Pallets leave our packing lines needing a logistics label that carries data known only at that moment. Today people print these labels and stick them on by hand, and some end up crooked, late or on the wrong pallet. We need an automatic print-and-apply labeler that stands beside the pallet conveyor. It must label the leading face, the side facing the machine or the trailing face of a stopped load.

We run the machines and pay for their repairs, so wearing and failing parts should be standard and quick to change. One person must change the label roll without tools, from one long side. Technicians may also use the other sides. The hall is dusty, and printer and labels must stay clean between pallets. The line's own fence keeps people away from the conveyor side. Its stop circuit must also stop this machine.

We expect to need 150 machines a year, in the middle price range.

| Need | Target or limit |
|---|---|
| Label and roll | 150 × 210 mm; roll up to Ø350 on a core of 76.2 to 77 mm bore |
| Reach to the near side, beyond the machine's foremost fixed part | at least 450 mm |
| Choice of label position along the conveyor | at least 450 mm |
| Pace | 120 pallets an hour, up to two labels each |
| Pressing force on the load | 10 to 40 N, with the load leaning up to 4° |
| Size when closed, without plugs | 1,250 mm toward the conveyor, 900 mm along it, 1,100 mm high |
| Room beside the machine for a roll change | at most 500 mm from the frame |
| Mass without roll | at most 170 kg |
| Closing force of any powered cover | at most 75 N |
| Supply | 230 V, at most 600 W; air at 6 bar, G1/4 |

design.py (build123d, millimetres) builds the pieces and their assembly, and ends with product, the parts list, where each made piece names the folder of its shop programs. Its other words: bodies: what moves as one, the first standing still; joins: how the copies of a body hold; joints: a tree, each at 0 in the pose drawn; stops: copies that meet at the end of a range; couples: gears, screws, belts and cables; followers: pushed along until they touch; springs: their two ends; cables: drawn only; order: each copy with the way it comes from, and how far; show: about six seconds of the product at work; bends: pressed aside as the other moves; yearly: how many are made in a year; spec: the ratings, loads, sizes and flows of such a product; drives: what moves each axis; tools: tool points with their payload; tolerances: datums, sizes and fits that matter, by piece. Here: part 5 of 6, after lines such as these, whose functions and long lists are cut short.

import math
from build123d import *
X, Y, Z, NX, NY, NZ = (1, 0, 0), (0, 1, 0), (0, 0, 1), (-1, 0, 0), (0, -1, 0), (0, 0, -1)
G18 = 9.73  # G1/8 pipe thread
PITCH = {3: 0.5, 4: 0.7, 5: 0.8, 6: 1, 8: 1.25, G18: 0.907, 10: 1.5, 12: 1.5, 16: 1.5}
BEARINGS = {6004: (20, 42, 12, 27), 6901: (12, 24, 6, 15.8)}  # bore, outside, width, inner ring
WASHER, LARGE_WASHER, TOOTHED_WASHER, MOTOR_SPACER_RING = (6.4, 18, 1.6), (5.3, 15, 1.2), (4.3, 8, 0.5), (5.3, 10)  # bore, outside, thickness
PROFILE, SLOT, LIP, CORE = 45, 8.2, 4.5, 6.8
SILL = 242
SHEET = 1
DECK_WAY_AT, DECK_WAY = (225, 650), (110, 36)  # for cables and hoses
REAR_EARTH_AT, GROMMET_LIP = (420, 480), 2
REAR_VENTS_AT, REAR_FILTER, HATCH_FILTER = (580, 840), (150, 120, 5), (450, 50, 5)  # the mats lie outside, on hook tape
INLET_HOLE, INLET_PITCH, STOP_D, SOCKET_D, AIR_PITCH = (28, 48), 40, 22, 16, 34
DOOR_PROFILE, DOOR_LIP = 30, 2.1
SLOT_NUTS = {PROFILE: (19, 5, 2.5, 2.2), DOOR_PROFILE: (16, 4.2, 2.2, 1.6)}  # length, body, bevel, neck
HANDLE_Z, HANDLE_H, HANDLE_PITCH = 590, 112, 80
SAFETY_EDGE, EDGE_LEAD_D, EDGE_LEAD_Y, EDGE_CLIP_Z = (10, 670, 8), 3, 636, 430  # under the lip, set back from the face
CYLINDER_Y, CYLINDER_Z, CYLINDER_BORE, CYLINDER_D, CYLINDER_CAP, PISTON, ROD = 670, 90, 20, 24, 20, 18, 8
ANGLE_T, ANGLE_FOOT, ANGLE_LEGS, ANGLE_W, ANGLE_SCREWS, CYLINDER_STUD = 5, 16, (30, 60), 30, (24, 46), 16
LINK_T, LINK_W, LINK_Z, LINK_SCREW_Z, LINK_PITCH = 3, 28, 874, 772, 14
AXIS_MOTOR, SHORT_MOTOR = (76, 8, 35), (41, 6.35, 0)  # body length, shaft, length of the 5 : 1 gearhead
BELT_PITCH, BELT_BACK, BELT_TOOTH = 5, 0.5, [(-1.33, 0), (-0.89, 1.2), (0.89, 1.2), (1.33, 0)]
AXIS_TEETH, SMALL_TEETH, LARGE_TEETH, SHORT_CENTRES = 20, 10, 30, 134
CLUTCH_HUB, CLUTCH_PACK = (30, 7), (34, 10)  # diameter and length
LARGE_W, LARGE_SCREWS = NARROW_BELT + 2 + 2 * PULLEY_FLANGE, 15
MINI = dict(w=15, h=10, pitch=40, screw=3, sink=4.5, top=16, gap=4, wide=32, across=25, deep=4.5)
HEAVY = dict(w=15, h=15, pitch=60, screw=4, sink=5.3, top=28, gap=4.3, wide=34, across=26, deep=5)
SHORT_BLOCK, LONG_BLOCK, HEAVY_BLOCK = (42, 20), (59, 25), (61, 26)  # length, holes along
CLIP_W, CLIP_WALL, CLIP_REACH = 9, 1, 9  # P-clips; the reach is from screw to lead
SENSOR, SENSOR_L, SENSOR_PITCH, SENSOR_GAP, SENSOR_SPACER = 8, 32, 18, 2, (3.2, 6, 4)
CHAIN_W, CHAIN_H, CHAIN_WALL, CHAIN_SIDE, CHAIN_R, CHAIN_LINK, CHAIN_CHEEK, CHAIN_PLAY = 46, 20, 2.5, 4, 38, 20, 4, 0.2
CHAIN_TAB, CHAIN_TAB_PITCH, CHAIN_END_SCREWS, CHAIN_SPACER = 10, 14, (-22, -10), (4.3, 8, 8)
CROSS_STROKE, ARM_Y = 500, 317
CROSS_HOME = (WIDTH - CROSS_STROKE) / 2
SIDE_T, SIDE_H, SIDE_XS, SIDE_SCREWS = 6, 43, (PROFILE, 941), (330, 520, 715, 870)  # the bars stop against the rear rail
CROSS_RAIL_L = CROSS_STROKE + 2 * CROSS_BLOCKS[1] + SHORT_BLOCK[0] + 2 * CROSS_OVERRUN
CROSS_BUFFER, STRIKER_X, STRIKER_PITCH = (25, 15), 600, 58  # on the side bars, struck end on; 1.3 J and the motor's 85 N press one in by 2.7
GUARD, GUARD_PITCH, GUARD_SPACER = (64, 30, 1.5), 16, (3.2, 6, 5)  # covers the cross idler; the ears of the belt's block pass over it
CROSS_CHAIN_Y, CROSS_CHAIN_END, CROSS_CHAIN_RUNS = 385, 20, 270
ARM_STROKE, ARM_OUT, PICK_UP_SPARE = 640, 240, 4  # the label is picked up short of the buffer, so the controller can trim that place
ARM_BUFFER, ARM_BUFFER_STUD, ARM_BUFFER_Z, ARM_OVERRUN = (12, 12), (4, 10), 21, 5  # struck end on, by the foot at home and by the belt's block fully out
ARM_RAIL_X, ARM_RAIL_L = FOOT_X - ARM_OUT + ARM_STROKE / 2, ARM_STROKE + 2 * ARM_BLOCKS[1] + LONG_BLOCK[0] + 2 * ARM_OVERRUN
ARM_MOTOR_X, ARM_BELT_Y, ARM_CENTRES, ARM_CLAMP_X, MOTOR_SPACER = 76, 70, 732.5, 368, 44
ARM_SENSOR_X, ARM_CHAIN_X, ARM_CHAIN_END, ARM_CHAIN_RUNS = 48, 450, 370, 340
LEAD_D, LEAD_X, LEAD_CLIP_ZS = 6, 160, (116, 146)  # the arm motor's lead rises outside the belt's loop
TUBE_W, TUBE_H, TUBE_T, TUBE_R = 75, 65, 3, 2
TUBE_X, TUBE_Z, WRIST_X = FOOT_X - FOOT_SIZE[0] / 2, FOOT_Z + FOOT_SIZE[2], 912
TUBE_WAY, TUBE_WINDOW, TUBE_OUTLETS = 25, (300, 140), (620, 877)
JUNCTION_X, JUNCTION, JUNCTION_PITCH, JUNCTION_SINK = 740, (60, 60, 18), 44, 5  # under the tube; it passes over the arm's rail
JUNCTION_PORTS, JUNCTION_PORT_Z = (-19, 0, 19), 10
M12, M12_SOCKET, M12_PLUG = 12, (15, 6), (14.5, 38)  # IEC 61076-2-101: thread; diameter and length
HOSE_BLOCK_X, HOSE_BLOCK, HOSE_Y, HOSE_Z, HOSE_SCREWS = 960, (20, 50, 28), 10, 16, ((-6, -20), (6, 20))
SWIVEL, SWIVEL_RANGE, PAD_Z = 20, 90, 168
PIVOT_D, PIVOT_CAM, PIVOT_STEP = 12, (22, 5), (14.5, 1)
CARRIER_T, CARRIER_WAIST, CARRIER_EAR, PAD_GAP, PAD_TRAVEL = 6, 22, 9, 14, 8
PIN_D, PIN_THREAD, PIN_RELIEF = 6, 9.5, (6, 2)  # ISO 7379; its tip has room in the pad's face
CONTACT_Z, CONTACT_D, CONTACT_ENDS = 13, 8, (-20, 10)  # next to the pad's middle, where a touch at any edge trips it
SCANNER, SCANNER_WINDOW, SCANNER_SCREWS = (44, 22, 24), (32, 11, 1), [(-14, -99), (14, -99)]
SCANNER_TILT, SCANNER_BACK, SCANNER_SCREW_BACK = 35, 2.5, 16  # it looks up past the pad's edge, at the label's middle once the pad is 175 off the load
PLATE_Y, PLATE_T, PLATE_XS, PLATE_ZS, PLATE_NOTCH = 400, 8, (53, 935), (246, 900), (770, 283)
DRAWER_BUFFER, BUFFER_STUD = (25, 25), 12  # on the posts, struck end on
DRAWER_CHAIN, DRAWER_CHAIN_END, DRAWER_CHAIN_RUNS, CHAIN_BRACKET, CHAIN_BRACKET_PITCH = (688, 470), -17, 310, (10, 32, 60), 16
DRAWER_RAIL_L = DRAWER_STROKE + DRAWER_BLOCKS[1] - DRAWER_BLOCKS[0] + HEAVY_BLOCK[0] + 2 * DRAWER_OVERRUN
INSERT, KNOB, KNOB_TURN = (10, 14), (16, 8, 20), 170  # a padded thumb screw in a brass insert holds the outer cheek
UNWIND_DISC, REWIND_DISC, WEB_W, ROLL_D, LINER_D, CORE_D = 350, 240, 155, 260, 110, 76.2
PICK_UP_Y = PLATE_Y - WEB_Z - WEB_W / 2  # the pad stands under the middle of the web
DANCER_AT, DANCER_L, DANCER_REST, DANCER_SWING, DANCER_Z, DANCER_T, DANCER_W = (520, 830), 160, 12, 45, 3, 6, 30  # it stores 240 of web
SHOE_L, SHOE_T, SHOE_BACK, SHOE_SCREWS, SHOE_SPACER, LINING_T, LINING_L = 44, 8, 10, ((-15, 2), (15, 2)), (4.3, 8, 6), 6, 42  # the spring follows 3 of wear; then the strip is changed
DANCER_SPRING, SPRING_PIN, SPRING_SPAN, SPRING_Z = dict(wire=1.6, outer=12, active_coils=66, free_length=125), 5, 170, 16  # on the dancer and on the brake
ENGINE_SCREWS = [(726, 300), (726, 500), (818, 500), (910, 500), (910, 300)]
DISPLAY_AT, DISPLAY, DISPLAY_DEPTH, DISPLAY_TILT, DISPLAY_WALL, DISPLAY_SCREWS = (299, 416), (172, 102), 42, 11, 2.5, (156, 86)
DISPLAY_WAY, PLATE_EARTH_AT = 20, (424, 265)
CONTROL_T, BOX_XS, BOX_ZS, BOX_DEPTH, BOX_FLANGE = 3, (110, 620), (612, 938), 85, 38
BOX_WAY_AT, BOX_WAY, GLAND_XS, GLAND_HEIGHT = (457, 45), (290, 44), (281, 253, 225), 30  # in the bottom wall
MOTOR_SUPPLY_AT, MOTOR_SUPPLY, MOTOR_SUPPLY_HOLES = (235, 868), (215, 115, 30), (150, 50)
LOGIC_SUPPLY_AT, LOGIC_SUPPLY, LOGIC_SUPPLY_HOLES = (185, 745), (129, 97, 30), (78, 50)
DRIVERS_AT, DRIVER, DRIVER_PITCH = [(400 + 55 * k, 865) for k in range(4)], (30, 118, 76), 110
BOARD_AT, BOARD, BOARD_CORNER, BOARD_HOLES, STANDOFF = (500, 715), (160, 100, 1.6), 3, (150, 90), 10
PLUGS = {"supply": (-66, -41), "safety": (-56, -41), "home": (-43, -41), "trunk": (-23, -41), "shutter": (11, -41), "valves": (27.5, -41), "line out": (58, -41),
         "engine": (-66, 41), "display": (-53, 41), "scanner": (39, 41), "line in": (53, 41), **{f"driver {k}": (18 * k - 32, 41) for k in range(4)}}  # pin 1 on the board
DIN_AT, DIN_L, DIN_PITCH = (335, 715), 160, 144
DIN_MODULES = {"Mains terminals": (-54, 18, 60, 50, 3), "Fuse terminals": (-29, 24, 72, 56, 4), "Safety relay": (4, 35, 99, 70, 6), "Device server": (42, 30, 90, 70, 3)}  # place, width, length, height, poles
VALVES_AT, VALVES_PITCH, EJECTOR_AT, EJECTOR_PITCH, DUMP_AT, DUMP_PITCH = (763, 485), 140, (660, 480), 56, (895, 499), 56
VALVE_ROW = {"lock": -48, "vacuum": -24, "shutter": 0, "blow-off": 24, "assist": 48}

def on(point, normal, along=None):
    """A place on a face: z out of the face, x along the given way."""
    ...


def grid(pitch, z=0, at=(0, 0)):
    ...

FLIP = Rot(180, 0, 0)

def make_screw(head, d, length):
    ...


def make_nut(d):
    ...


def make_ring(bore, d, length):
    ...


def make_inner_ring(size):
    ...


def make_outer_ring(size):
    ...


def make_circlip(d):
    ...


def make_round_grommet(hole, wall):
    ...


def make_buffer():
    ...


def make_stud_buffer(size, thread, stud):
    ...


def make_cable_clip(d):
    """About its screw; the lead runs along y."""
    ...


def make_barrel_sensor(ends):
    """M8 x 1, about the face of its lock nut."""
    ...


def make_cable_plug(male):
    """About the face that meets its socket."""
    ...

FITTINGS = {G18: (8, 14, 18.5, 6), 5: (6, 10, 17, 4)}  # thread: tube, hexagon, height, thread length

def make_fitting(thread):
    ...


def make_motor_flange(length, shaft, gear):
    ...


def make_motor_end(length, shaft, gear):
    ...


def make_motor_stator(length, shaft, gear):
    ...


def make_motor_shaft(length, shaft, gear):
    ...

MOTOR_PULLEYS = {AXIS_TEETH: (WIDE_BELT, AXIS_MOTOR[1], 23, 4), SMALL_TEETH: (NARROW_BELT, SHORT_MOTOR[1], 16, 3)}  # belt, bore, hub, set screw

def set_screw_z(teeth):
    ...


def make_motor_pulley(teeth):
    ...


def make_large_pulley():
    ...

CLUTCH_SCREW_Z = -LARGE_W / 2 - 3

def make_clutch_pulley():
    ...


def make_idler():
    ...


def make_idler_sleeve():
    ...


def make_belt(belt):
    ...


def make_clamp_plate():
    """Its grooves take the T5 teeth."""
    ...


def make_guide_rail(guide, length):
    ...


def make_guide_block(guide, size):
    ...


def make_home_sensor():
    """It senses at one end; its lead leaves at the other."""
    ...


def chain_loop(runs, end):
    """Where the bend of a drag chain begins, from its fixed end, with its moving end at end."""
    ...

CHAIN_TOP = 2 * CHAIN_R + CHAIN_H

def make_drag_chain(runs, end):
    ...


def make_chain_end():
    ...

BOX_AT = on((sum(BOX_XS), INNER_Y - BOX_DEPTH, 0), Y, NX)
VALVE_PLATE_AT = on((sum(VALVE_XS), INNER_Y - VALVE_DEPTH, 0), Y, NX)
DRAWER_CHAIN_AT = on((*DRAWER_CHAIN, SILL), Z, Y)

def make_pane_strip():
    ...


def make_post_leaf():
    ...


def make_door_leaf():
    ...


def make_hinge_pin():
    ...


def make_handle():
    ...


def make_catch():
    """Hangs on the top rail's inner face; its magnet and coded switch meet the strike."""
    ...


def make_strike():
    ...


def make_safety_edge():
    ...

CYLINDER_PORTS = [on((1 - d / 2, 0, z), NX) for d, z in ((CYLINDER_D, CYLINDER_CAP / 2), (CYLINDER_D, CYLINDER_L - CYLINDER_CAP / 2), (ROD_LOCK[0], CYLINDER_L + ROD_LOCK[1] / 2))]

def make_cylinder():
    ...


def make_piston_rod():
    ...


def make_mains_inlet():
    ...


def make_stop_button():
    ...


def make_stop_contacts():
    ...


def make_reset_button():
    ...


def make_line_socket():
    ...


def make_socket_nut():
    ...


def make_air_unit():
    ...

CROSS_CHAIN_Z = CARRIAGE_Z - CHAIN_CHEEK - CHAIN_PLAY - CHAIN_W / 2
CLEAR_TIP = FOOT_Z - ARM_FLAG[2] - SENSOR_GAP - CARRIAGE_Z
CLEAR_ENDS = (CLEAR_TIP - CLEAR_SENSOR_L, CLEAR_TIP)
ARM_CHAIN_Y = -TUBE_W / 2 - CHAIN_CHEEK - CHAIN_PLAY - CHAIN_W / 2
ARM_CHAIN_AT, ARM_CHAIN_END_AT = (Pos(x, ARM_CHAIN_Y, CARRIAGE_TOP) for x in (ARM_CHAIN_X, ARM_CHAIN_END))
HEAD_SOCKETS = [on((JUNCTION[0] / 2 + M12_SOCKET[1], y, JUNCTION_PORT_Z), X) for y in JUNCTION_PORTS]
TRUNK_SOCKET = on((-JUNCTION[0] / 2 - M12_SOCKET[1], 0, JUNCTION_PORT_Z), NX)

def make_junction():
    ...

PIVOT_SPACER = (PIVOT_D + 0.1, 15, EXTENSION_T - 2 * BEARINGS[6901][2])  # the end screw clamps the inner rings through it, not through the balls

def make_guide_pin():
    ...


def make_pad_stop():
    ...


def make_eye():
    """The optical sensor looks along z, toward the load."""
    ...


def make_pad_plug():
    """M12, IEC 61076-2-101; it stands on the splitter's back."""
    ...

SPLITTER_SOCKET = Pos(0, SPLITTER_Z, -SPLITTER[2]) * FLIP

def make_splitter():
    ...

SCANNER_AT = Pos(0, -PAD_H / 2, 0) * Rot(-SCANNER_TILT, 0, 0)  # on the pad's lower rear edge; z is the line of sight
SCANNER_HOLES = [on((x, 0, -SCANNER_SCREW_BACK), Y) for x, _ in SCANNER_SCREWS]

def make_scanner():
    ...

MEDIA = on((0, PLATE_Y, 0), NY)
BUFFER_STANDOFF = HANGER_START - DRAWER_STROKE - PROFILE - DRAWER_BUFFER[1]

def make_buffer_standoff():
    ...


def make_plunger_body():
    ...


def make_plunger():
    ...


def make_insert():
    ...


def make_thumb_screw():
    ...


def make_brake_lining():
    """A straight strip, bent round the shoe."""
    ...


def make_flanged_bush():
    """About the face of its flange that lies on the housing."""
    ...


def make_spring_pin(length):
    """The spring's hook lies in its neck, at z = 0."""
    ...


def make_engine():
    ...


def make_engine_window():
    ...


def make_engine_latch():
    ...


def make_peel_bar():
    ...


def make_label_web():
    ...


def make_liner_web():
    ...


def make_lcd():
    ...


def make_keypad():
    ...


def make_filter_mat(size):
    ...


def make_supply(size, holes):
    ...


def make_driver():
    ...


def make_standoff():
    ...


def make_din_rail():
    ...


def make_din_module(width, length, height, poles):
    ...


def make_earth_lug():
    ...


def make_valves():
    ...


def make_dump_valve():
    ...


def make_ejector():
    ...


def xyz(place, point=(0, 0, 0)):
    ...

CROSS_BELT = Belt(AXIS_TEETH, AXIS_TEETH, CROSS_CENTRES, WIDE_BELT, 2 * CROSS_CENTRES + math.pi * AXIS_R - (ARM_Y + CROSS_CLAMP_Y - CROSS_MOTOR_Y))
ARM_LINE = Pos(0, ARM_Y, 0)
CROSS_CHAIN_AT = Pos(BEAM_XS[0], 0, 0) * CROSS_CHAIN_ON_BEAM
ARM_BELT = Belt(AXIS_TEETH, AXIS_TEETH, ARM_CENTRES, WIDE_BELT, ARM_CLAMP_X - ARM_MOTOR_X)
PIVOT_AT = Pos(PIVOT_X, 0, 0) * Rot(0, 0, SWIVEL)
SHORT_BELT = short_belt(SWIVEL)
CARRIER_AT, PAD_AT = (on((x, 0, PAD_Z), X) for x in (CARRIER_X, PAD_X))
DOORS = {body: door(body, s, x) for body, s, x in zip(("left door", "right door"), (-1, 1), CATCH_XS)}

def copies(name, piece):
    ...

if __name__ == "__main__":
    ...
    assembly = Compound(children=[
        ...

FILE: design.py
        *copies("Pane strip", make_pane_strip()),  # Pane strip
        *copies("Hinge post leaf", make_post_leaf()),  # Hinge post leaf
        *copies("Hinge door leaf", make_door_leaf()),  # Hinge door leaf
        *copies("Hinge pin", make_hinge_pin()),  # Hinge pin
        *copies("Handle", make_handle()),  # Handle
        *copies("Door catch", make_catch()),  # Door catch
        *copies("Strike", make_strike()),  # Strike
        *copies("Shutter cylinder", make_cylinder()),  # Shutter cylinder
        *copies("Piston rod", make_piston_rod()),  # Piston rod
        *copies("Push-in fitting G18", make_fitting(G18)),  # Push-in fitting G18
        *copies("Push-in fitting M5", make_fitting(5)),  # Push-in fitting M5
        *copies("Mains inlet", make_mains_inlet()),  # Mains inlet
        *copies("Stop button", make_stop_button()),  # Stop button
        *copies("Stop contacts", make_stop_contacts()),  # Stop contacts
        *copies("Line socket", make_line_socket()),  # Line socket
        *copies("Data socket", make_line_socket()),  # Data socket
        *copies("Reset button", make_reset_button()),  # Reset button
        *copies("Socket nut", make_socket_nut()),  # Socket nut
        *copies("Air unit", make_air_unit()),  # Air unit
        *copies("Axis motor flange", make_motor_flange(*AXIS_MOTOR)),  # Axis motor flange
        *copies("Axis motor", make_motor_stator(*AXIS_MOTOR)),  # Axis motor
        *copies("Axis motor end", make_motor_end(*AXIS_MOTOR)),  # Axis motor end
        *copies("Axis motor shaft", make_motor_shaft(*AXIS_MOTOR)),  # Axis motor shaft

        *copies("Short motor flange", make_motor_flange(*SHORT_MOTOR)),  # Short motor flange
        *copies("Short motor", make_motor_stator(*SHORT_MOTOR)),  # Short motor
        *copies("Short motor end", make_motor_end(*SHORT_MOTOR)),  # Short motor end
        *copies("Short motor shaft", make_motor_shaft(*SHORT_MOTOR)),  # Short motor shaft
        *copies("Pulley 20", make_motor_pulley(AXIS_TEETH)),  # Pulley 20
        *copies("Pulley 10", make_motor_pulley(SMALL_TEETH)),  # Pulley 10
        *copies("Pulley 30", make_large_pulley()),  # Pulley 30
        *copies("Idler", make_idler()),  # Idler
        *copies("Idler sleeve", make_idler_sleeve()),  # Idler sleeve
        *copies("Cross belt", make_belt(CROSS_BELT)),  # Cross belt
        *copies("Arm belt", make_belt(ARM_BELT)),  # Arm belt
        *copies("Short belt", make_belt(SHORT_BELT)),  # Short belt
        *copies("Belt clamp", make_clamp_plate()),  # Belt clamp
        *copies("Motor spacer", make_ring(*MOTOR_SPACER_RING, MOTOR_SPACER)),  # Motor spacer
        *copies("Cross guide rail", make_guide_rail(MINI, CROSS_RAIL_L)),  # Cross guide rail
        *copies("Cross guide block", make_guide_block(MINI, SHORT_BLOCK)),  # Cross guide block
        *copies("Arm guide rail", make_guide_rail(MINI, ARM_RAIL_L)),  # Arm guide rail
        *copies("Arm guide block", make_guide_block(MINI, LONG_BLOCK)),  # Arm guide block
        *copies("Drawer guide rail", make_guide_rail(HEAVY, DRAWER_RAIL_L)),  # Drawer guide rail
        *copies("Drawer guide block", make_guide_block(HEAVY, HEAVY_BLOCK)),  # Drawer guide block
        *copies("Buffer", make_buffer()),  # Buffer
        *copies("Arm buffer", make_stud_buffer(ARM_BUFFER, *ARM_BUFFER_STUD)),  # Arm buffer
        *copies("Cross buffer", make_stud_buffer(CROSS_BUFFER, 6, SIDE_T)),  # Cross buffer
        *copies("Drawer buffer", make_stud_buffer(DRAWER_BUFFER, 6, BUFFER_STUD)),  # Drawer buffer
        *copies("Buffer standoff", make_buffer_standoff()),  # Buffer standoff
        *copies("Shoe spacer", make_ring(*SHOE_SPACER)),  # Shoe spacer
        *copies("Safety edge", make_safety_edge()),  # Safety edge
        *copies("Cable clip 3", make_cable_clip(EDGE_LEAD_D)),  # Cable clip 3
        *copies("Cable clip 6", make_cable_clip(LEAD_D)),  # Cable clip 6
        *copies("Clear sensor", make_barrel_sensor(CLEAR_ENDS)),  # Clear sensor
        *copies("Home sensor", make_home_sensor()),  # Home sensor
        *copies("Cross drag chain", make_drag_chain(CROSS_CHAIN_RUNS, CROSS_CHAIN_Y - ARM_Y - CROSS_CHAIN_END)),  # Cross drag chain
        *copies("Arm drag chain", make_drag_chain(ARM_CHAIN_RUNS, ARM_CHAIN_END - ARM_CHAIN_X)),  # Arm drag chain
        *copies("Drawer drag chain", make_drag_chain(DRAWER_CHAIN_RUNS, DRAWER_CHAIN_END)),  # Drawer drag chain
        *copies("Chain spacer", make_ring(*CHAIN_SPACER)),  # Chain spacer
        *copies("Chain end", make_chain_end()),  # Chain end
        *copies("Junction box", make_junction()),  # Junction box
        *copies("Sensor plug", make_cable_plug(male=True)),  # Sensor plug
        *copies("Trunk plug", make_cable_plug(male=False)),  # Trunk plug
        *copies("Guide pin", make_guide_pin()),  # Guide pin
        *copies("Pad stop", make_pad_stop()),  # Pad stop
        *copies("Optical sensor", make_eye()),  # Optical sensor
        *copies("Contact sensor", make_barrel_sensor(CONTACT_ENDS)),  # Contact sensor
        *copies("Sensor splitter", make_splitter()),  # Sensor splitter
        *copies("Pad plug", make_pad_plug()),  # Pad plug
        *copies("Scanner", make_scanner()),  # Scanner
        *copies("Plunger body", make_plunger_body()),  # Plunger body
        *copies("Plunger", make_plunger()),  # Plunger
        *copies("Thread insert", make_insert()),  # Thread insert
        *copies("Thumb screw", make_thumb_screw()),  # Thumb screw
        *copies("Circlip 20", make_circlip(20)),  # Circlip 20
        *copies("Circlip 12", make_circlip(12)),  # Circlip 12
        *copies("Flanged bush", make_flanged_bush()),  # Flanged bush
        *copies("Brake lining", make_brake_lining()),  # Brake lining
        *copies("Rear filter mat", make_filter_mat(REAR_FILTER)),  # Rear filter mat
        *copies("Hatch filter mat", make_filter_mat(HATCH_FILTER)),  # Hatch filter mat
        *copies("Spring anchor", make_spring_pin(SPRING_Z + 4 + PLATE_T)),  # Spring anchor
        *copies("Spring pin", make_spring_pin(SPRING_Z + 4 - DANCER_Z)),  # Spring pin
        *copies("Label roll", make_ring(CORE_D, ROLL_D, WEB_W)),  # Label roll
        *copies("Liner roll", make_ring(CORE_D, LINER_D, WEB_W)),  # Liner roll
        *copies("Label web", make_label_web()),  # Label web
        *copies("Liner web", make_liner_web()),  # Liner web
        *copies("Print engine", make_engine()),  # Print engine
        *copies("Engine window", make_engine_window()),  # Engine window
        *copies("Engine latch", make_engine_latch()),  # Engine latch
        *copies("Peel bar", make_peel_bar()),  # Peel bar
        *copies("Display module", make_lcd()),  # Display module
        *copies("Keypad", make_keypad()),  # Keypad
        *copies("Motor supply", make_supply(MOTOR_SUPPLY, MOTOR_SUPPLY_HOLES)),  # Motor supply
        *copies("Logic supply", make_supply(LOGIC_SUPPLY, LOGIC_SUPPLY_HOLES)),  # Logic supply
        *copies("Stepper driver", make_driver()),  # Stepper driver
        *copies("Standoff", make_standoff()),  # Standoff
        *copies("DIN rail", make_din_rail()),  # DIN rail
        *copies("Mains terminals", make_din_module(*DIN_MODULES["Mains terminals"][1:])),  # Mains terminals
        *copies("Fuse terminals", make_din_module(*DIN_MODULES["Fuse terminals"][1:])),  # Fuse terminals
        *copies("Safety relay", make_din_module(*DIN_MODULES["Safety relay"][1:])),  # Safety relay
        *copies("Device server", make_din_module(*DIN_MODULES["Device server"][1:])),  # Device server
        *copies("Earth lug", make_earth_lug()),  # Earth lug
        *copies("Valve manifold", make_valves()),  # Valve manifold
        *copies("Dump valve", make_dump_valve()),  # Dump valve
        *copies("Ejector", make_ejector()),  # Ejector
        *copies("Large washer", make_ring(*LARGE_WASHER)),  # Large washer
        *copies("Washer M6", make_ring(*WASHER)),  # Washer M6
        *copies("Nut M4", make_nut(4)),  # Nut M4
        *copies("Pivot spacer", make_ring(*PIVOT_SPACER)),  # Pivot spacer
        *copies("Sensor spacer", make_ring(*SENSOR_SPACER)),  # Sensor spacer
        *copies("Guard spacer", make_ring(*GUARD_SPACER)),  # Guard spacer
        *copies("Arm grommet", make_round_grommet(TUBE_WAY, TUBE_T)),  # Arm grommet
        *copies("Plate grommet", make_round_grommet(DISPLAY_WAY, PLATE_T)),  # Plate grommet
        *copies("Clutch pulley", make_clutch_pulley()),  # Clutch pulley
        *copies("Nut M3", make_nut(3)),  # Nut M3
        *copies("Nut M5", make_nut(5)),  # Nut M5
        *copies("Nut M8", make_nut(8)),  # Nut M8
        *copies("Bearing 6004 inner ring", make_inner_ring(6004)),  # Bearing 6004 inner ring
        *copies("Bearing 6004 outer ring", make_outer_ring(6004)),  # Bearing 6004 outer ring
        *copies("Bearing 6901 inner ring", make_inner_ring(6901)),  # Bearing 6901 inner ring
        *copies("Bearing 6901 outer ring", make_outer_ring(6901)),  # Bearing 6901 outer ring
        *copies("Button screw M3x6", make_screw("button", 3, 6)),  # Button screw M3x6
        *copies("Button screw M3x8", make_screw("button", 3, 8)),  # Button screw M3x8
        *copies("Button screw M3x12", make_screw("button", 3, 12)),  # Button screw M3x12
        *copies("Button screw M3x20", make_screw("button", 3, 20)),  # Button screw M3x20
        *copies("Button screw M4x6", make_screw("button", 4, 6)),  # Button screw M4x6
        *copies("Button screw M4x8", make_screw("button", 4, 8)),  # Button screw M4x8
        *copies("Button screw M4x10", make_screw("button", 4, 10)),  # Button screw M4x10
        *copies("Button screw M4x12", make_screw("button", 4, 12)),  # Button screw M4x12
        *copies("Button screw M4x16", make_screw("button", 4, 16)),  # Button screw M4x16
        *copies("Button screw M4x20", make_screw("button", 4, 20)),  # Button screw M4x20
        *copies("Button screw M4x25", make_screw("button", 4, 25)),  # Button screw M4x25
        *copies("Button screw M5x10", make_screw("button", 5, 10)),  # Button screw M5x10
        *copies("Button screw M5x12", make_screw("button", 5, 12)),  # Button screw M5x12
        *copies("Button screw M6x10", make_screw("button", 6, 10)),  # Button screw M6x10
        *copies("Button screw M6x12", make_screw("button", 6, 12)),  # Button screw M6x12
        *copies("Button screw M6x16", make_screw("button", 6, 16)),  # Button screw M6x16
        *copies("Button screw M6x20", make_screw("button", 6, 20)),  # Button screw M6x20
        *copies("Button screw M6x55", make_screw("button", 6, 55)),  # Button screw M6x55
        *copies("Button screw M8x20", make_screw("button", 8, 20)),  # Button screw M8x20
        *copies("Cap screw M3x12", make_screw("cap", 3, 12)),  # Cap screw M3x12
        *copies("Cap screw M3x16", make_screw("cap", 3, 16)),  # Cap screw M3x16
        *copies("Cap screw M3x25", make_screw("cap", 3, 25)),  # Cap screw M3x25
        *copies("Cap screw M3x35", make_screw("cap", 3, 35)),  # Cap screw M3x35
        *copies("Cap screw M4x8", make_screw("cap", 4, 8)),  # Cap screw M4x8
        *copies("Cap screw M4x10", make_screw("cap", 4, 10)),  # Cap screw M4x10
        *copies("Cap screw M4x16", make_screw("cap", 4, 16)),  # Cap screw M4x16
        *copies("Cap screw M4x20", make_screw("cap", 4, 20)),  # Cap screw M4x20
        *copies("Cap screw M4x25", make_screw("cap", 4, 25)),  # Cap screw M4x25
        *copies("Cap screw M4x30", make_screw("cap", 4, 30)),  # Cap screw M4x30
        *copies("Cap screw M5x12", make_screw("cap", 5, 12)),  # Cap screw M5x12
        *copies("Cap screw M5x16", make_screw("cap", 5, 16)),  # Cap screw M5x16
        *copies("Cap screw M5x20", make_screw("cap", 5, 20)),  # Cap screw M5x20
        *copies("Cap screw M5x55", make_screw("cap", 5, 55)),  # Cap screw M5x55
        *copies("Cap screw M5x60", make_screw("cap", 5, 60)),  # Cap screw M5x60
        *copies("Cap screw M6x35", make_screw("cap", 6, 35)),  # Cap screw M6x35
        *copies("Set screw M3x5", make_screw("set", 3, 5)),  # Set screw M3x5
        *copies("Set screw M4x5", make_screw("set", 4, 5)),  # Set screw M4x5
        *copies("Set screw M4x6", make_screw("set", 4, 6)),  # Set screw M4x6
        *copies("Set screw M4x8", make_screw("set", 4, 8)),  # Set screw M4x8
        *copies("Set screw M5x6", make_screw("set", 5, 6)),  # Set screw M5x6
        *copies("Set screw M6x16", make_screw("set", 6, 16)),  # Set screw M6x16
        *copies("Countersunk screw M3x8", make_screw("sunk", 3, 8)),  # Countersunk screw M3x8
        *copies("Countersunk screw M3x10", make_screw("sunk", 3, 10)),  # Countersunk screw M3x10
        *copies("Countersunk screw M4x12", make_screw("sunk", 4, 12)),  # Countersunk screw M4x12
        *copies("Countersunk screw M4x16", make_screw("sunk", 4, 16)),  # Countersunk screw M4x16
        *copies("Countersunk screw M4x20", make_screw("sunk", 4, 20)),  # Countersunk screw M4x20
        *copies("Countersunk screw M5x16", make_screw("sunk", 5, 16)),  # Countersunk screw M5x16
        *copies("Countersunk screw M5x20", make_screw("sunk", 5, 20)),  # Countersunk screw M5x20
        *copies("Countersunk screw M6x12", make_screw("sunk", 6, 12)),  # Countersunk screw M6x12
        *copies("Countersunk screw M6x16", make_screw("sunk", 6, 16)),  # Countersunk screw M6x16
        *copies("Countersunk screw M8x20", make_screw("sunk", 8, 20)),  # Countersunk screw M8x20
        *copies("Tapping screw 2.9x9.5", make_screw("tapping", 2.9, 9.5)),  # Tapping screw 2.9x9.5
        *copies("Tapping screw 2.9x19", make_screw("tapping", 2.9, 19)),  # Tapping screw 2.9x19
    ])


# Product

def made(name, material, finish, **more):
    return {"folder": name.lower().replace(" ", "_"), "material": material, "finish": finish, **more}


def bought(what, material, finish, grams, threads=(), **more):
    return {"bought": what, "material": material, "finish": finish, "grams": grams, **({"threads": list(threads)} if threads else {}), **more}


def threads(places, d, depth, male=False, pitch=None):
    return [{"male": male, "d": d, "pitch": pitch or PITCH[d], "from": xyz(place), "to": xyz(place, (0, 0, -depth))} for place in places]


EXTRUSION, PLATE, FOLDED, STAINLESS, SHAFTING, STEEL = "aluminium 6063-T6", "aluminium 6061-T6", "aluminium 5052-H32", "stainless steel 304", "alloy steel 42CrMo4", "steel"
ALUMINIUM, BRUSHED, ZINC, BLACK, RUBBER, GREY, CHARCOAL = "aluminium", "stainless steel", "zinc steel", "black plastic", "black rubber", "#b9c4c6 paint", "#38383c paint"

MADE = {
    "Foot plate": (STAINLESS, BRUSHED),
    "Post": (EXTRUSION, ALUMINIUM),
    "Long rail": (EXTRUSION, ALUMINIUM),
    "Cross rail": (EXTRUSION, ALUMINIUM),
    "Floor": (FOLDED, CHARCOAL),
    "Deck": (STAINLESS, BRUSHED),
    "Rear panel": (STAINLESS, BRUSHED),
    "Far panel": (STAINLESS, BRUSHED),
    "Lower panel": (STAINLESS, BRUSHED),
    "Roof": (STAINLESS, BRUSHED),
    "Hood": (STAINLESS, BRUSHED),
    "Hood spacer": (PLATE, ALUMINIUM),
    "Hinge stile": (EXTRUSION, ALUMINIUM),
    "Handle stile": (EXTRUSION, ALUMINIUM),
    "Door bar": (EXTRUSION, ALUMINIUM),
    "Pane": ("PC", "clear"),
    "Shutter": (FOLDED, GREY),
    "Shutter link": (STAINLESS, BRUSHED),
    "Cylinder bracket": (PLATE, ALUMINIUM),
    "Side bar": (PLATE, GREY),
    "Front beam": (PLATE, ALUMINIUM),
    "Front rail beam": (PLATE, ALUMINIUM),
    "Rear rail beam": (PLATE, ALUMINIUM),
    "Motor plate": (PLATE, ALUMINIUM),
    "Idler plate": (PLATE, ALUMINIUM),
    "Belt block": (PLATE, ALUMINIUM),
    "Carriage plate": ("mild steel S235", ZINC),
    "Foot bar": (PLATE, ALUMINIUM),
    "Arm foot": (PLATE, ALUMINIUM),
    "Arm beam": (EXTRUSION, ALUMINIUM),
    "Arm cover": (FOLDED, ALUMINIUM),
    "Wrist block": (PLATE, ALUMINIUM),
    "Extension plate": (PLATE, ALUMINIUM),
    "Hose block": (PLATE, ALUMINIUM),
    "Pivot shaft": (SHAFTING, "blackened steel"),
    "Swivel hub": (PLATE, ALUMINIUM),
    "Pad carrier": (PLATE, ALUMINIUM),
    "Pad spring": (STAINLESS, BRUSHED),
    "Pad back": (PLATE, ALUMINIUM),
    "Pad face": (PLATE, "dark grey anodised aluminium"),
    "Sensor block": (PLATE, ALUMINIUM),
    "Media plate": (PLATE, ALUMINIUM),
    "Rear hanger": (FOLDED, ALUMINIUM),
    "Front hanger": (FOLDED, ALUMINIUM),
    "Lock block": (PLATE, ALUMINIUM),
    "Keeper": (STAINLESS, BRUSHED),
    "Reel housing": (PLATE, ALUMINIUM),
    "Bearing spacer": (PLATE, ALUMINIUM),
    "Reel spindle": (PLATE, ALUMINIUM),
    "Reel collar": ("acetal (POM)", BLACK),
    "Core adapter": ("acetal (POM)", BLACK),
    "Unwind disc": ("PC", "clear"),
    "Rewind disc": ("PC", "clear"),
    "Rewind plate": (PLATE, ALUMINIUM),
    "Dancer arm": (PLATE, ALUMINIUM),
    "Dancer shaft": (SHAFTING, "blackened steel"),
    "Dancer housing": (PLATE, ALUMINIUM),
    "Dancer spring": (STAINLESS, BRUSHED),
    "Roller": (PLATE, ALUMINIUM),
    "Roller pin": (SHAFTING, "blackened steel"),
    "Roller spacer": (PLATE, ALUMINIUM),
    "Air tube": (STAINLESS, BRUSHED),
    "Air stay": (PLATE, ALUMINIUM),
    "Stay tab": (PLATE, ALUMINIUM),
    "Display case": ("PA12", "#8d8f92 plastic"),
    "Control plate": (FOLDED, ALUMINIUM),
    "Control cover": (STAINLESS, BRUSHED),
    "Controller board": ("FR4", "green plastic"),
    "Valve plate": (FOLDED, ALUMINIUM),
    "Shutter guide": ("acetal (POM)", "#c9ced0 plastic"),
    "Home flag": ("mild steel S235", ZINC),
    "Tension block": (PLATE, ALUMINIUM),
    "Cross belt block": (PLATE, ALUMINIUM),
    "Chain bracket": (PLATE, ALUMINIUM),
    "Brake drum": ("acetal (POM)", BLACK),
    "Brake lever": (PLATE, ALUMINIUM),
    "Core leaf": ("stainless spring steel 301", BRUSHED, {"flexible": True}),
    "Idler guard": (STAINLESS, BRUSHED),
    "Shutter slider": ("acetal (POM)", "#c9ced0 plastic"),
    "Striker": (PLATE, ALUMINIUM),
    "Arm flag": ("mild steel S235", ZINC),
    "Lead bracket": (STAINLESS, BRUSHED),
    "Scanner bracket": (FOLDED, CHARCOAL),
    "Brake shoe": (PLATE, ALUMINIUM),
    "Arm stop": (PLATE, ALUMINIUM),
}

AXIS_STEPPER, SHORT_STEPPER = "stepper motor 56 x 41, 0.55 N m, 2 A, with 5 : 1 gearhead, shaft 8", "stepper motor 56 x 41, 0.55 N m, 2 A, shaft 6.35"
ENGINE = "thermal transfer print engine, 6 inch, 300 dpi, Ethernet and RS-232, 100-240 V 250 W"
CYLINDER, HINGE = "round air cylinder on an M16 x 1.5 stud, double acting, bore 20, stroke 320, with reed switches and a spring-applied rod lock that holds against retraction only", "profile hinge 30/45, die-cast zinc"
IDLER, PLUNGER = "idler pulley T5, 20 teeth, 16 wide, on two ball bearings and a sleeve", "index plunger M12 x 1.5, pin 6, with spring"


def pulley_thread(teeth):
    _, bore, hub, d = MOTOR_PULLEYS[teeth]
    return threads([on((hub / 2, 0, set_screw_z(teeth)), X)], d, (hub - bore) / 2)


def block_threads(guide, size):
    return threads(grid((size[1], guide["across"]), guide["top"]), guide["screw"], guide["deep"])


def nut_thread(d, profile):
    _, body, _, neck = SLOT_NUTS[profile]
    return threads([Pos(0, 0, neck)], d, neck + body)


BOUGHT = {
    "Post cap": bought("end cap for profile 45", "PA6", BLACK, 7),
    "Stile cap": bought("end cap for profile 30", "PA6", BLACK, 2.4),
    "Hammer nut M6": bought("serrated hammer nut M6 with holding spring, for slot 8, 19 long", STEEL, ZINC, 5, nut_thread(6, PROFILE)),
    "Hammer nut M4": bought("serrated hammer nut M4 with holding spring, for slot 8, 19 long", STEEL, ZINC, 5.5, nut_thread(4, PROFILE)),
    "Door hammer nut M6": bought("serrated hammer nut M6 with holding spring, for slot 8, 16 long", STEEL, ZINC, 3.2, nut_thread(6, DOOR_PROFILE)),
    "Grommet": bought("oval cable grommet 110 x 36", "rubber", RUBBER, 7),
    "Box grommet": bought("edge strip for a 3 wall, as a ring for a 290 x 44 slot", "rubber", RUBBER, 22),
    "Cable gland": bought("cable gland M16 x 1.5 with strain relief, for cords of 4 to 8", "PA6", "#9aa0a4 plastic", 7, threads([Pos()], SOCKET_D, 9, True)),
    "Shim": bought("slotted shim 30 x 40, 2 nominal, from a set in steps of 0.1", "stainless steel", BRUSHED, 16),
    "Dowel pin": bought("dowel pin 3 m6 x 12, hardened", STEEL, BRUSHED, 0.65),
    "Toothed washer": bought("toothed lock washer M4", STEEL, ZINC, 0.2),
    "Pane strip": bought("glazing strip for slot 8 and a 4 mm pane", "rubber", "#55575a rubber", 100),
    "Hinge post leaf": bought(HINGE, "zinc", CHARCOAL, 105),
    "Hinge door leaf": bought(HINGE, "zinc", CHARCOAL, 60),
    "Hinge pin": bought(HINGE, STEEL, BRUSHED, 9),
    "Handle": bought("ledge handle, 112 long, polyamide", "PA6", BLACK, 95, threads([on((0, 0, s * HANDLE_PITCH / 2), Y) for s in (-1, 1)], 4, 11)),
    "Door catch": bought("coded safety door switch with holding magnet, 40 N, two channels, 24 V", "PA6", BLACK, 45),
    "Strike": bought("coded actuator with keeper plate, for the door switch", STEEL, ZINC, 30),
    "Shutter cylinder": bought(CYLINDER, "stainless steel", BRUSHED, 430, threads([Pos()], 16, CYLINDER_STUD, True) + threads(CYLINDER_PORTS, 5, 5)),
    "Piston rod": bought(CYLINDER, "stainless steel", "chrome", 195, threads([Pos(0, 0, LINK_Z + LINK_T + 10 - CYLINDER_Z)], ROD, 25, True)),
    "Push-in fitting G18": bought("straight push-in fitting G1/8 for tube 8", "brass", "nickel", 16, threads([Pos()], G18, FITTINGS[G18][3], True)),
    "Push-in fitting M5": bought("straight push-in fitting M5 for tube 6", "brass", "nickel", 7, threads([Pos()], 5, FITTINGS[5][3], True)),
    "Mains inlet": bought("mains inlet IEC C14 with switch, 8 A fuse and insulating boot, 250 V 10 A", "PA6", BLACK, 40),
    "Stop button": bought("emergency stop head, 22 mm, turn to release", "PA6", "red plastic", 35, threads([Pos()], STOP_D, 14, True, 1.5)),
    "Stop contacts": bought("contact block, 2 NC, 24 V 6 A, with fixing ring", "PA6", BLACK, 40, threads([Pos(0, 0, -SHEET)], STOP_D, 15, pitch=1.5)),
    "Line socket": bought("panel socket M12, 8 poles", "brass", "nickel", 24, threads([Pos()], SOCKET_D, 12, True)),
    "Data socket": bought("panel socket M12, D-coded, for Ethernet", "brass", "nickel", 24, threads([Pos()], SOCKET_D, 12, True)),
    "Reset button": bought("push button, 16 mm, 1 NO, 24 V 2 A", "PA6", "blue plastic", 10, threads([Pos()], SOCKET_D, 12, True)),
    "Socket nut": bought("panel nut M16 x 1.5", "brass", "nickel", 3, threads([FLIP], SOCKET_D, 3)),
    "Air unit": bought("filter regulator G1/4 with gauge and shut-off valve, 10 bar", "aluminium", "#5b6066 paint", 480, threads([FLIP * Pos(s * AIR_PITCH / 2, 0, 0) for s in (-1, 1)], 5, 12)),
    "Axis motor flange": bought(AXIS_STEPPER, "aluminium", ALUMINIUM, 380),
    "Axis motor": bought(AXIS_STEPPER, STEEL, "#232326 paint", 330),
    "Axis motor end": bought(AXIS_STEPPER, "aluminium", ALUMINIUM, 80),
    "Axis motor shaft": bought(AXIS_STEPPER, STEEL, BRUSHED, 14),
    "Short motor flange": bought(SHORT_STEPPER, "aluminium", ALUMINIUM, 45),
    "Short motor": bought(SHORT_STEPPER, STEEL, "#232326 paint", 330),
    "Short motor end": bought(SHORT_STEPPER, "aluminium", ALUMINIUM, 80),
    "Short motor shaft": bought(SHORT_STEPPER, STEEL, BRUSHED, 8),
    "Pulley 20": bought("timing pulley T5, 20 teeth, 16 wide, bore 8", "aluminium", ALUMINIUM, 42, pulley_thread(AXIS_TEETH)),
    "Pulley 10": bought("timing pulley T5, 10 teeth, 10 wide, bore 6.35", "aluminium", ALUMINIUM, 8, pulley_thread(SMALL_TEETH)),
    "Pulley 30": bought("timing pulley T5, 30 teeth, 10 wide, bore 12, two M4 holes", "aluminium", ALUMINIUM, 62, threads([Pos(0, y, LARGE_W / 2) for y in (-LARGE_SCREWS, LARGE_SCREWS)], 4, LARGE_W) + threads([on((21, 0, 0), X)], 4, 15)),
    "Idler": bought(IDLER, "aluminium", ALUMINIUM, 45),
    "Idler sleeve": bought(IDLER, STEEL, BRUSHED, 15),
    "Cross belt": bought(f"welded endless timing belt T5, 16 wide, {CROSS_BELT.teeth * BELT_PITCH} long", "rubber", RUBBER, 46),
    "Arm belt": bought(f"welded endless timing belt T5, 16 wide, {ARM_BELT.teeth * BELT_PITCH} long", "rubber", RUBBER, 58),
    "Short belt": bought(f"timing belt T5, 10 wide, {SHORT_BELT.teeth * BELT_PITCH} long", "rubber", RUBBER, 8),
    "Belt clamp": bought("clamp plate for belt T5, 16 wide", "aluminium", ALUMINIUM, 16),
    "Motor spacer": bought(f"spacer tube 5.3 x 10 x {MOTOR_SPACER}", "aluminium", ALUMINIUM, 7),
    "Cross guide rail": bought(f"miniature guide rail, size 15, {CROSS_RAIL_L} long", STEEL, BRUSHED, 648),
    "Cross guide block": bought("miniature ball guide block, size 15, sealed", STEEL, BRUSHED, 60, block_threads(MINI, SHORT_BLOCK)),
    "Arm guide rail": bought(f"miniature guide rail, size 15, {ARM_RAIL_L} long", STEEL, BRUSHED, 830),
    "Arm guide block": bought("miniature ball guide block, size 15, long, sealed", STEEL, BRUSHED, 92, block_threads(MINI, LONG_BLOCK)),
    "Drawer guide rail": bought(f"profile guide rail, size 15, {DRAWER_RAIL_L} long", STEEL, BRUSHED, 703),
    "Drawer guide block": bought("ball guide block, size 15, sealed", STEEL, BRUSHED, 180, block_threads(HEAVY, HEAVY_BLOCK)),
    "Buffer": bought("screw-on buffer 12 x 12 on a steel bush", "rubber", RUBBER, 1.5),
    "Arm buffer": bought("polyurethane rubber buffer 12 x 12, 90 Shore A, with stud M4 x 10, 200 N/mm", "rubber", RUBBER, 4, threads([Pos()], *ARM_BUFFER_STUD, True)),
    "Cross buffer": bought("steel-faced rubber buffer 25 x 15 with stud M6 x 6, 400 N/mm", "rubber", RUBBER, 19, threads([Pos()], 6, SIDE_T, True)),
    "Drawer buffer": bought("steel-faced rubber buffer 25 x 25 with stud M6, 130 N/mm", "rubber", RUBBER, 26, threads([Pos()], 6, BUFFER_STUD, True)),
    "Buffer standoff": bought(f"male-female standoff M6 x {BUFFER_STANDOFF}, 17 across flats", "aluminium", ALUMINIUM, 101, threads([Pos()], 6, BUFFER_STUD, True) + threads([Pos(0, 0, BUFFER_STANDOFF)], 6, BUFFER_STUD + 3)),
    "Shoe spacer": bought("spacer tube 4.3 x 8 x 6", "aluminium", ALUMINIUM, 0.6),
    "Safety edge": bought("miniature safety edge 10 x 8, 670 long, self-adhesive, normally closed, 24 V", "rubber", RUBBER, 45),
    "Cable clip 3": bought("P-clip for a 3 lead", "PA6", BLACK, 0.4),
    "Cable clip 6": bought("P-clip for a 6 lead", "PA6", BLACK, 0.5),
    "Clear sensor": bought("inductive sensor M8 x 1, 3 mm on steel, 24 V PNP", "brass", "nickel", 12, threads([Pos(0, 0, CLEAR_TIP)], CONTACT_D, CLEAR_TIP, True, 1)),
    "Home sensor": bought("inductive sensor 8 x 8, 3 mm, 24 V PNP", "zinc", BLACK, 9),
    "Cross drag chain": bought("drag chain 15 x 38, R 38, 20 links", "PA6", BLACK, 135),
    "Arm drag chain": bought("drag chain 15 x 38, R 38, 23 links", "PA6", BLACK, 155),
    "Drawer drag chain": bought("drag chain 15 x 38, R 38, 22 links", "PA6", BLACK, 148),
    "Chain spacer": bought("spacer tube 4.3 x 8 x 8", "aluminium", ALUMINIUM, 0.8),
    "Chain end": bought("end bracket for drag chain 15 x 38", "PA6", BLACK, 7),
    "Junction box": bought("sensor junction box, three ports M12 with 5 poles, all wired through to one M12 with 12 poles, 24 V", "PA6", BLACK, 110, threads(HEAD_SOCKETS, M12, M12_SOCKET[1] + 1, pitch=1) + threads([TRUNK_SOCKET * FLIP], M12, M12_SOCKET[1], True, 1)),
    "Sensor plug": bought("moulded cable plug M12, 5 poles, male, 24 V", "PA6", BLACK, 12, threads([Pos()], M12, M12_SOCKET[1], True, 1)),
    "Trunk plug": bought("moulded cable plug M12, 12 poles, female, 24 V", "PA6", BLACK, 12, threads([FLIP], M12, M12_SOCKET[1] + 1, pitch=1)),
    "Guide pin": bought("shoulder screw 6 x 20, M5", "stainless steel", BRUSHED, 8, threads([Pos(0, 0, -CARRIER_T - PAD_GAP)], 5, PIN_THREAD, True)),
    "Pad stop": bought("self-adhesive bumper 10 x 6", "rubber", RUBBER, 0.7),
    "Optical sensor": bought("diffuse optical sensor, set between 5 and 50 mm, 24 V PNP", "ABS", "#e0201c plastic", 12),
    "Contact sensor": bought("optical sensor M8 x 1 with background suppression, set to 8 mm, 24 V PNP", "brass", "nickel", 12, threads([Pos(0, 0, CONTACT_ENDS[1])], CONTACT_D, CONTACT_ENDS[1], True, 1)),
    "Sensor splitter": bought("sensor splitter, 3 ports M8 to one M12, 24 V", "PA6", BLACK, 25, threads([SPLITTER_SOCKET], 12, 8, pitch=1)),
    "Pad plug": bought("cable plug M12, 5 poles, 24 V", "brass", "nickel", 35, threads([Pos(0, 0, 6)], 12, 6, True, 1)),
    "Scanner": bought("fixed bar code imager with RS-232, field 36 degrees high, 24 V 2 W", "ABS", BLACK, 45, threads(SCANNER_HOLES, 3, 6)),
    "Plunger body": bought(PLUNGER, STEEL, ZINC, 19, threads([Pos()], 12, 20, True)),
    "Plunger": bought(PLUNGER, "PA6", BLACK, 16),
    "Thread insert": bought("screw-in thread insert M6, M10 outside, 14 long", "brass", "brass", 5, threads([Pos()], INSERT[0], INSERT[1], True) + threads([Pos()], 6, INSERT[1])),
    "Thumb screw": bought("knurled thumb screw M6 x 20 with plastic pad", STEEL, BLACK, 9, threads([Pos()], 6, KNOB[2] - 2, True)),
    "Circlip 20": bought("shaft circlip 20 x 1.2", "spring steel", "blackened steel", 1.5, flexible=True),
    "Circlip 12": bought("shaft circlip 12 x 1", "spring steel", "blackened steel", 0.8, flexible=True),
    "Flanged bush": bought("dry-running plastic flanged bush 12 x 14 x 12, flange 20 x 1", "PA6", "#9aa0a4 plastic", 0.8),
    "Brake lining": bought(f"NBR rubber strip 8 x 6, cut {LINING_L} long", "rubber", RUBBER, 2.5),
    "Rear filter mat": bought("filter mat 150 x 120 x 5, on self-adhesive hook tape", "PET", "white plastic", 6),
    "Hatch filter mat": bought("filter mat 450 x 50 x 5, on self-adhesive hook tape", "PET", "white plastic", 9),
    "Spring anchor": bought("grooved pin with neck 5 x 28", STEEL, ZINC, 4),
    "Spring pin": bought("grooved pin with neck 5 x 17", STEEL, ZINC, 2.5),
    "Label roll": bought("roll of labels 150 x 210 on a 3 inch core", "paper", "#e8c070 plastic", 6000, prop=True),
    "Liner roll": bought("wound liner on a 3 inch core", "paper", "#e8c070 plastic", 600, prop=True),
    "Label web": bought("label web, 155 wide", "paper", "#f0e6c8 plastic", 8, prop=True, flexible=True),
    "Liner web": bought("liner web, 155 wide", "paper", "#e8c070 plastic", 4, prop=True, flexible=True),
    "Print engine": bought(ENGINE, STEEL, "#2c2c2f paint", 16900, threads([Pos(x, y) * FLIP for x, y in ENGINE_SCREWS], 5, 14)),
    "Engine window": bought(ENGINE, "PC", "#1c1c20 plastic", 55),
    "Engine latch": bought(ENGINE, "ABS", "white plastic", 1),
    "Peel bar": bought(ENGINE, "stainless steel", BRUSHED, 34),
    "Display module": bought("text display terminal with RS-232, key inputs and service port, 2 x 16 large characters, 5 V, backlit", "glass", "#3a4048 plastic", 85),
    "Keypad": bought("membrane keypad, five keys, self-adhesive", "PET", "#c8cacc plastic", 7),
    "Motor supply": bought("enclosed power supply with terminal cover, 90-264 V to 48 V 6.7 A", "aluminium", ALUMINIUM, 900, threads([p * FLIP for p in grid(MOTOR_SUPPLY_HOLES)], 4, 6)),
    "Logic supply": bought("enclosed power supply with terminal cover, 90-264 V to 24 V 4.5 A", "aluminium", ALUMINIUM, 340, threads([p * FLIP for p in grid(LOGIC_SUPPLY_HOLES)], 4, 6)),
    "Stepper driver": bought("stepper driver 20-50 V, 0.3-4.2 A peak, with an input that cuts its current to a second setting", "aluminium", "#232326 paint", 230),
    "Standoff": bought("male-female standoff M3 x 10", "brass", "nickel", 2, threads([Pos()], 3, CONTROL_T, True) + threads([Pos(0, 0, STANDOFF)], 3, 7)),
    "DIN rail": bought("top-hat rail 35 x 7.5", STEEL, ZINC, 48),
    "Mains terminals": bought("rail terminals L, N, PE, 250 V 16 A", "PA6", "#9aa0a4 plastic", 40),
    "Fuse terminals": bought("rail fuse terminals, four ways, 48 V 4 A", "PA6", "#9aa0a4 plastic", 70),
    "Safety relay": bought("safety relay, two channels, monitored reset, 24 V coil, three contacts 48 V 8 A", "PA6", "yellow plastic", 220),
    "Device server": bought("Ethernet switch with RS-232 device server, two ports, 24 V 3 W", "PA6", "#9aa0a4 plastic", 150),

    "Earth lug": bought("crimp ring lug M4 for the earth wire", "copper", "tin", 1.5),
    "Valve manifold": bought("manifold with pressure switch and five solenoid valves, 24 V 2 W a coil, 8 bar: one 5/3, centre pressurised, with sealed regulators of 2 and 1.5 bar and fixed exhaust throttles; one 3/2; three throttled 2/2", "aluminium", "#5b6066 paint", 840),
    "Dump valve": bought("3/2 soft-start and dump valve G1/8 with silencer, exhausts without current, 24 V 3 W, 8 bar", "aluminium", "#5b6066 paint", 190),
    "Ejector": bought("vacuum ejector with silencer, 60 l/min", "acetal (POM)", BLACK, 50),
    "Large washer": bought("large washer 5.3 x 15 x 1.2", STEEL, ZINC, 1.5),
    "Washer M6": bought("large washer 6.4 x 18 x 1.6", STEEL, ZINC, 2.8),
    "Nut M4": {"bought": "ISO4032 M4"},
    "Pivot spacer": bought("ground spacer ring 12 x 15 x 3", STEEL, BRUSHED, 1.5),
    "Sensor spacer": bought("spacer tube 3.2 x 6 x 4", "aluminium", ALUMINIUM, 0.2),
    "Guard spacer": bought("spacer tube 3.2 x 6 x 5", "aluminium", ALUMINIUM, 0.3),
    "Arm grommet": bought("cable grommet for a 25 hole in a 3 wall", "rubber", RUBBER, 2),
    "Plate grommet": bought("cable grommet for a 20 hole in an 8 wall", "rubber", RUBBER, 2.2),
    "Clutch pulley": bought("timing pulley T5, 30 teeth, 10 wide, on a slip clutch set to 0.8 N m, bore 12", "aluminium", ALUMINIUM, 110, threads([on((CLUTCH_HUB[0] / 2, 0, CLUTCH_SCREW_Z), X)], 4, (CLUTCH_HUB[0] - PIVOT_D) / 2)),
    "Nut M3": {"bought": "ISO4032 M3"},
    "Nut M5": {"bought": "ISO4032 M5"},
    "Nut M8": {"bought": "ISO4032 M8"},
    **{f"Bearing {size} {side} ring": {"bought": f"BEARING {size}"} for size in BEARINGS for side in ("inner", "outer")},
}


def hinge(name, base, at, axis, **more):
    return {"name": name, "type": "hinge", "on": base, "moves": name, "at": at, "axis": list(axis), **more}


def slide(name, base, at, axis, ends, moves=None, **more):
    return {"name": name, "type": "slide", "on": base, "moves": moves or name, "at": at, "axis": list(axis), "range": list(ends), **more}


def stops(joint, ends, *pairs):
    return [{"joint": joint, "at": at, "between": list(pair)} for at, pair in zip(ends, pairs)]


CROSS_RANGE, ARM_RANGE = (CROSS_HOME - ARM_Y, CROSS_HOME + CROSS_STROKE - ARM_Y), (-ARM_OUT, ARM_STROKE - ARM_OUT)
PICK_UP = {"cross": PICK_UP_Y - ARM_Y, "arm": PICK_UP_SPARE - ARM_OUT, "swivel": -SWIVEL}
DEGREES_PER_MM = 360 / (AXIS_TEETH * BELT_PITCH)
HEAD = ARM_LINE * PIVOT_AT
DOORS_OPEN = {body: 90 for body in DOORS}
BRAKE_LIFT = 6  # at the end of the dancer's swing


def cable(d, finish, *route):
    """Straight runs with round corners. A name in the route gives the body that carries the points after it; a fourth number, a corner's radius."""
    body, corners = "frame", []
    for item in route:
        if isinstance(item, str):
            body = item
        else:
            corners.append((body, Vector(*item[:3]), item[3] if len(item) > 3 else 3.3 * d))
    ways = [(b[1] - a[1]).normalized() for a, b in zip(corners, corners[1:])]
    points = [(*corners[0][:2], ways[0])]
    for (body, corner, radius), before, after in zip(corners[1:], ways, ways[1:]):
        back = radius * math.tan(math.radians(before.get_angle(after)) / 2)
        points += [(body, corner - before * back, before), (body, corner + after * back, after)]
    points.append((*corners[-1][:2], ways[-1]))
    points = [point for point, last in zip(points, [None, *points]) if not last or (point[1] - last[1]).length > 1.5]
    return {"d": d, "finish": finish, "through": [[body, [round(v, 1) for v in at], [round(v, 3) for v in way]] for body, at, way in points]}


def head_point(u, v, z, *radius):
    return (*xyz(HEAD, (u, v, z)), *radius)


def down_the_wall(x):
    """From behind the media plate, through the deck and round the carriage's path."""
    y = DECK_WAY_AT[1]
    return [(x, y, 330), (x, y, 183), (x, 718, 183), (x, 718, 58)]


def through_chain(place, runs, end, lane, rise, bodies):
    loop, low, high = chain_loop(runs, end) + CHAIN_R - rise, CHAIN_H / 2 + rise, CHAIN_TOP - CHAIN_H / 2 - rise
    return [bodies[0], xyz(place, (0, lane, low)), *[(*xyz(place, (loop, lane, z)), CHAIN_R - rise) for z in (low, high)], bodies[1], xyz(place, (end, lane, high))]


def to_carriage(x, lane, rise=0):
    place = CROSS_CHAIN_AT * Pos(0, 0, CHAIN_SPACER[2])
    return [*down_the_wall(x), (x, 600, 58), xyz(place, (-90, lane, CHAIN_H / 2 + rise)), *through_chain(place, CROSS_CHAIN_RUNS, CROSS_CHAIN_Y - ARM_Y - CROSS_CHAIN_END, lane, rise, ("frame", "carriage"))]


def to_arm(x, lane):
    place, z = ARM_LINE * ARM_CHAIN_AT, CROSS_CHAIN_Z + lane
    return [*to_carriage(x, lane), (186, 370, z), (90, 370, z), (90, 262, z), xyz(place, (-285, -lane, CHAIN_H / 2)), *through_chain(place, ARM_CHAIN_RUNS, ARM_CHAIN_END - ARM_CHAIN_X, -lane, 0, ("carriage", "arm"))]


def to_drawer(lane, rise=0):
    """Down to the deck, round to the drawer's chain and through it."""
    turn, z = 40 - lane, CHAIN_H / 2 + rise
    leg = [xyz(DRAWER_CHAIN_AT, (x, lane + 2 * turn, height)) for x, height in ((150, 100), (110, z))]
    loop = [(*xyz(DRAWER_CHAIN_AT, (-turn - 1, y, z)), turn) for y in (lane + 2 * turn, lane)]
    return [*leg, *loop, *through_chain(DRAWER_CHAIN_AT, DRAWER_CHAIN_RUNS, DRAWER_CHAIN_END, lane, rise, ("frame", "drawer"))[2:-1]]


def up_the_plate(lane, rise, y, z):
    """Through the drawer's chain, and along the back of the media plate to a height."""
    x = DRAWER_CHAIN[0] - lane
    return [*to_drawer(lane, rise), (x, y, SILL + CHAIN_TOP - CHAIN_H / 2 - rise), (x, y, z)]


def box(x, y, height, *radius):
    """A point in the control box, over its base."""
    return (*xyz(BOX_AT, (x, y, CONTROL_T + height)), *radius)


def terminal(name, pole, y=None, *radius):
    """On a rail module's terminal, or in line with it at y; poles of the upper row count from 1, of the lower from -1."""
    x, width, length, height, poles = DIN_MODULES[name]
    return box(DIN_AT[0] + x + width * ((abs(pole) - 0.5) / poles - 0.5), y or DIN_AT[1] + math.copysign(length / 2 - 2, pole), height - 23, *radius)


def into(name, pole, y):
    return [terminal(name, pole, y), terminal(name, pole)]


def through_gland(k, pole):
    return [*into("Mains terminals", pole, 672)[::-1], *[box(GLAND_XS[k], y, GLAND_HEIGHT - CONTROL_T) for y in (632, 550)]]


def from_driver(k, low):
    x = DRIVERS_AT[k][0]
    return [box(x, 825, 71), box(x, 720, 71), box(x, 660, 56), box(x, low, 56)]


def plug(name, height=17, rise=0):
    return box(BOARD_AT[0] + PLUGS[name][0] + 3.5, BOARD_AT[1] + PLUGS[name][1] + rise, height)


def from_board(name, height, low):
    return [plug(name), plug(name, height), plug(name, height, low - BOARD_AT[1] - PLUGS[name][1])]


def valve(name, z, height=39):
    """Under a valve's outlet."""
    return xyz(VALVE_PLATE_AT, (VALVES_AT[0] + VALVE_ROW[name], z, CONTROL_T + height))


def over_the_arm(lane, y):
    return [(345, ARM_Y + ARM_CHAIN_Y - lane, 159), (285, ARM_Y + ARM_CHAIN_Y - lane, 184, 24), (285, ARM_Y + y, 184, 24), (HOSE_BLOCK_X - 20, ARM_Y + y, 184)]


PLUG_TAIL = JUNCTION[0] / 2 + M12_SOCKET[1] + M12_PLUG[1]


def to_head(port, z):
    """From the junction box along the far side of the swivel motor."""
    y, low = ARM_Y + JUNCTION_PORTS[port], TUBE_Z - JUNCTION_PORT_Z
    return ["arm", (JUNCTION_X + PLUG_TAIL, y, low), (830, y, low), (880, ARM_Y + 32, z), (990, ARM_Y + 32, z)]


def scanner_point(back):
    """On the line of the scanner's lead, behind its body."""
    return xyz(HEAD * PAD_AT * SCANNER_AT, (0, -SCANNER[1] / 2, -SCANNER_BACK - SCANNER[2] - back))


def through_clip(place, d, z, *radius):
    """In line with an upright lead's clip, at a height."""
    return (*xyz(place, (-CLIP_REACH, 0, d / 2 + CLIP_WALL))[:2], z, *radius)


def display_point(place, point):
    return xyz(MEDIA * Pos(*DISPLAY_AT) * place, point)


LEAD, BLUE_HOSE, BLACK_HOSE, CLEAR_HOSE, EARTH, ETHERNET = "#2a2a2c rubber", "#1f8fd0 plastic", "#1a1a1c plastic", "#d9dcdc plastic", "#8fb520 plastic", "#2f8f4f plastic"

# Supply rails
# Mains, 90 to 264 V, 6.7 A at most: inlet with switch and 8 A fuse, rail terminals, then both supplies and the print engine. Glands grip these cords.
#   Earth: a stud each on the rear panel, the control plate and the media plate; serrated hammer nuts bond the frame and its panels.
# 48 V, 6.7 A: motor supply, contacts of the safety relay, fuse terminals (4 A a way), four stepper drivers.
#   Driver 1: cross motor, 1.1 A. Driver 2: arm motor, 1.1 A, through the cross chain. Both are cut to about 0.5 A for a touch.
#   Driver 3: swivel motor, 2 A, through cross and arm chains. Driver 4: rewind motor, 2 A, through the drawer's chain.
# 24 V, 4.5 A: logic supply, device server, controller board (2 A fuse), and from it the sensors and the relay's coil.
#   Inputs: cross home, arm home and arm clear on their own leads; the cylinder's reed switches; the safety edge; the manifold's pressure switch.
#   The trunk has 9 of its 12 poles in use: supply and return, swivel home, the splitter's label, load and contact sensors, and the scanner's read, TX and RX.
#   Start and select come from the line on a common of their own, isolated from the machine.
#   Outputs: step, direction, enable and current cut of each driver; six valve coils; two relays to the line; print engine; display terminal, which sends its keys back.
# Safe 24 V, 0.7 A: through a contact of the safety relay to the six coils and the dump valve.
# Data: Ethernet socket, device server, print engine. The scanner's RS-232 goes by the trunk to the server, so the host reads each code back.
# Stop circuit, two channels: stop button, both coded door switches and the line's stop socket (conveyor, fence or light curtain) in series on the safety relay.
#   It cuts the 48 V and the safe 24 V until the reset button is pressed. The air is dumped; the rod lock keeps the shutter from falling, and a hand can still lift it.
# Homing, as no stepper has a brake or an encoder. A pad that is pressed in is first backed off the load, to the side that the swivel's cam tells.
#   Then the arm draws straight back until its flag covers the clear sensor; the swivel homes; the cross axis goes to the edge of its flag, which is the pick-up line; the arm homes.
#   While the clear sensor is covered, the controller keeps the pad on that line.
# Air, 6 bar: air unit, soft-start and dump valve, manifold, then shutter, rod lock, air tube, blow-off, and through the ejector the pad's vacuum.
#   The shutter's 5/3 valve rests with both chambers fed: 2 bar under the piston (63 N) balance 1.5 bar over it (40 N) and the blade (24 N). Neither can be set.
#   After a reset the lock's own valve frees the rod only when the pressure switch has been closed for a second, so each stroke starts against a full, throttled chamber.
#   A touch on the safety edge, or a break in its lead, opens the shutter again.
CABLES = [
    cable(8, LEAD, (25, 470, 480), (90, 470, 480), box(GLAND_XS[0], 520, 27), terminal("Mains terminals", -2)),  # mains
    cable(5, LEAD, *into("Mains terminals", 3, 782)[::-1], box(372, 782, 27), box(372, 840, 21), box(336, 840, 21)),
    cable(5, LEAD, *into("Mains terminals", 1, 775)[::-1], box(243, 775, 21)),
    cable(3, EARTH, box(275, 687, 14), box(275, 660, 14), box(200, 640, 3), box(164, 640, 3)),
    cable(3, EARTH, (3, REAR_EARTH_AT[0], 466), (3, REAR_EARTH_AT[0], 435), (48, 470, 435), (48, 470, 468), (25, 470, 468)),
    cable(4, EARTH, *through_gland(2, -1), *up_the_plate(13.5, 4, 411, PLATE_EARTH_AT[1]), (PLATE_EARTH_AT[0] + 14, 411, PLATE_EARTH_AT[1])),
    cable(7, LEAD, *through_gland(1, -1), *up_the_plate(-8, 0, 425, 400), (739, 425, 400)),  # print engine
    cable(5, LEAD, box(336, 878, 21), box(360, 878, 21), box(360, 830, 47), *into("Safety relay", 5, 795)),  # 48 V
    cable(5, LEAD, terminal("Safety relay", -1), terminal("Safety relay", -1, 640, 15), terminal("Fuse terminals", -1, 640, 15), terminal("Fuse terminals", -1)),
    *[cable(4, LEAD, *into("Fuse terminals", k + 1, 790)[::-1], box(297 + 6 * k, 790, 85), box(x + 22, 790, 85), box(x + 22, 841, 71), box(x + 5, 841, 71)) for k, (x, _) in enumerate(DRIVERS_AT)],
    cable(4, LEAD, box(243, 716, 21), box(262, 716, 21), box(262, 645, 10), plug("supply", 12, -29), plug("supply", rise=-3)),  # 24 V
    cable(4, LEAD, box(243, 735, 21), box(260, 735, 21), box(260, 773, 40), *into("Device server", 1, 780)),
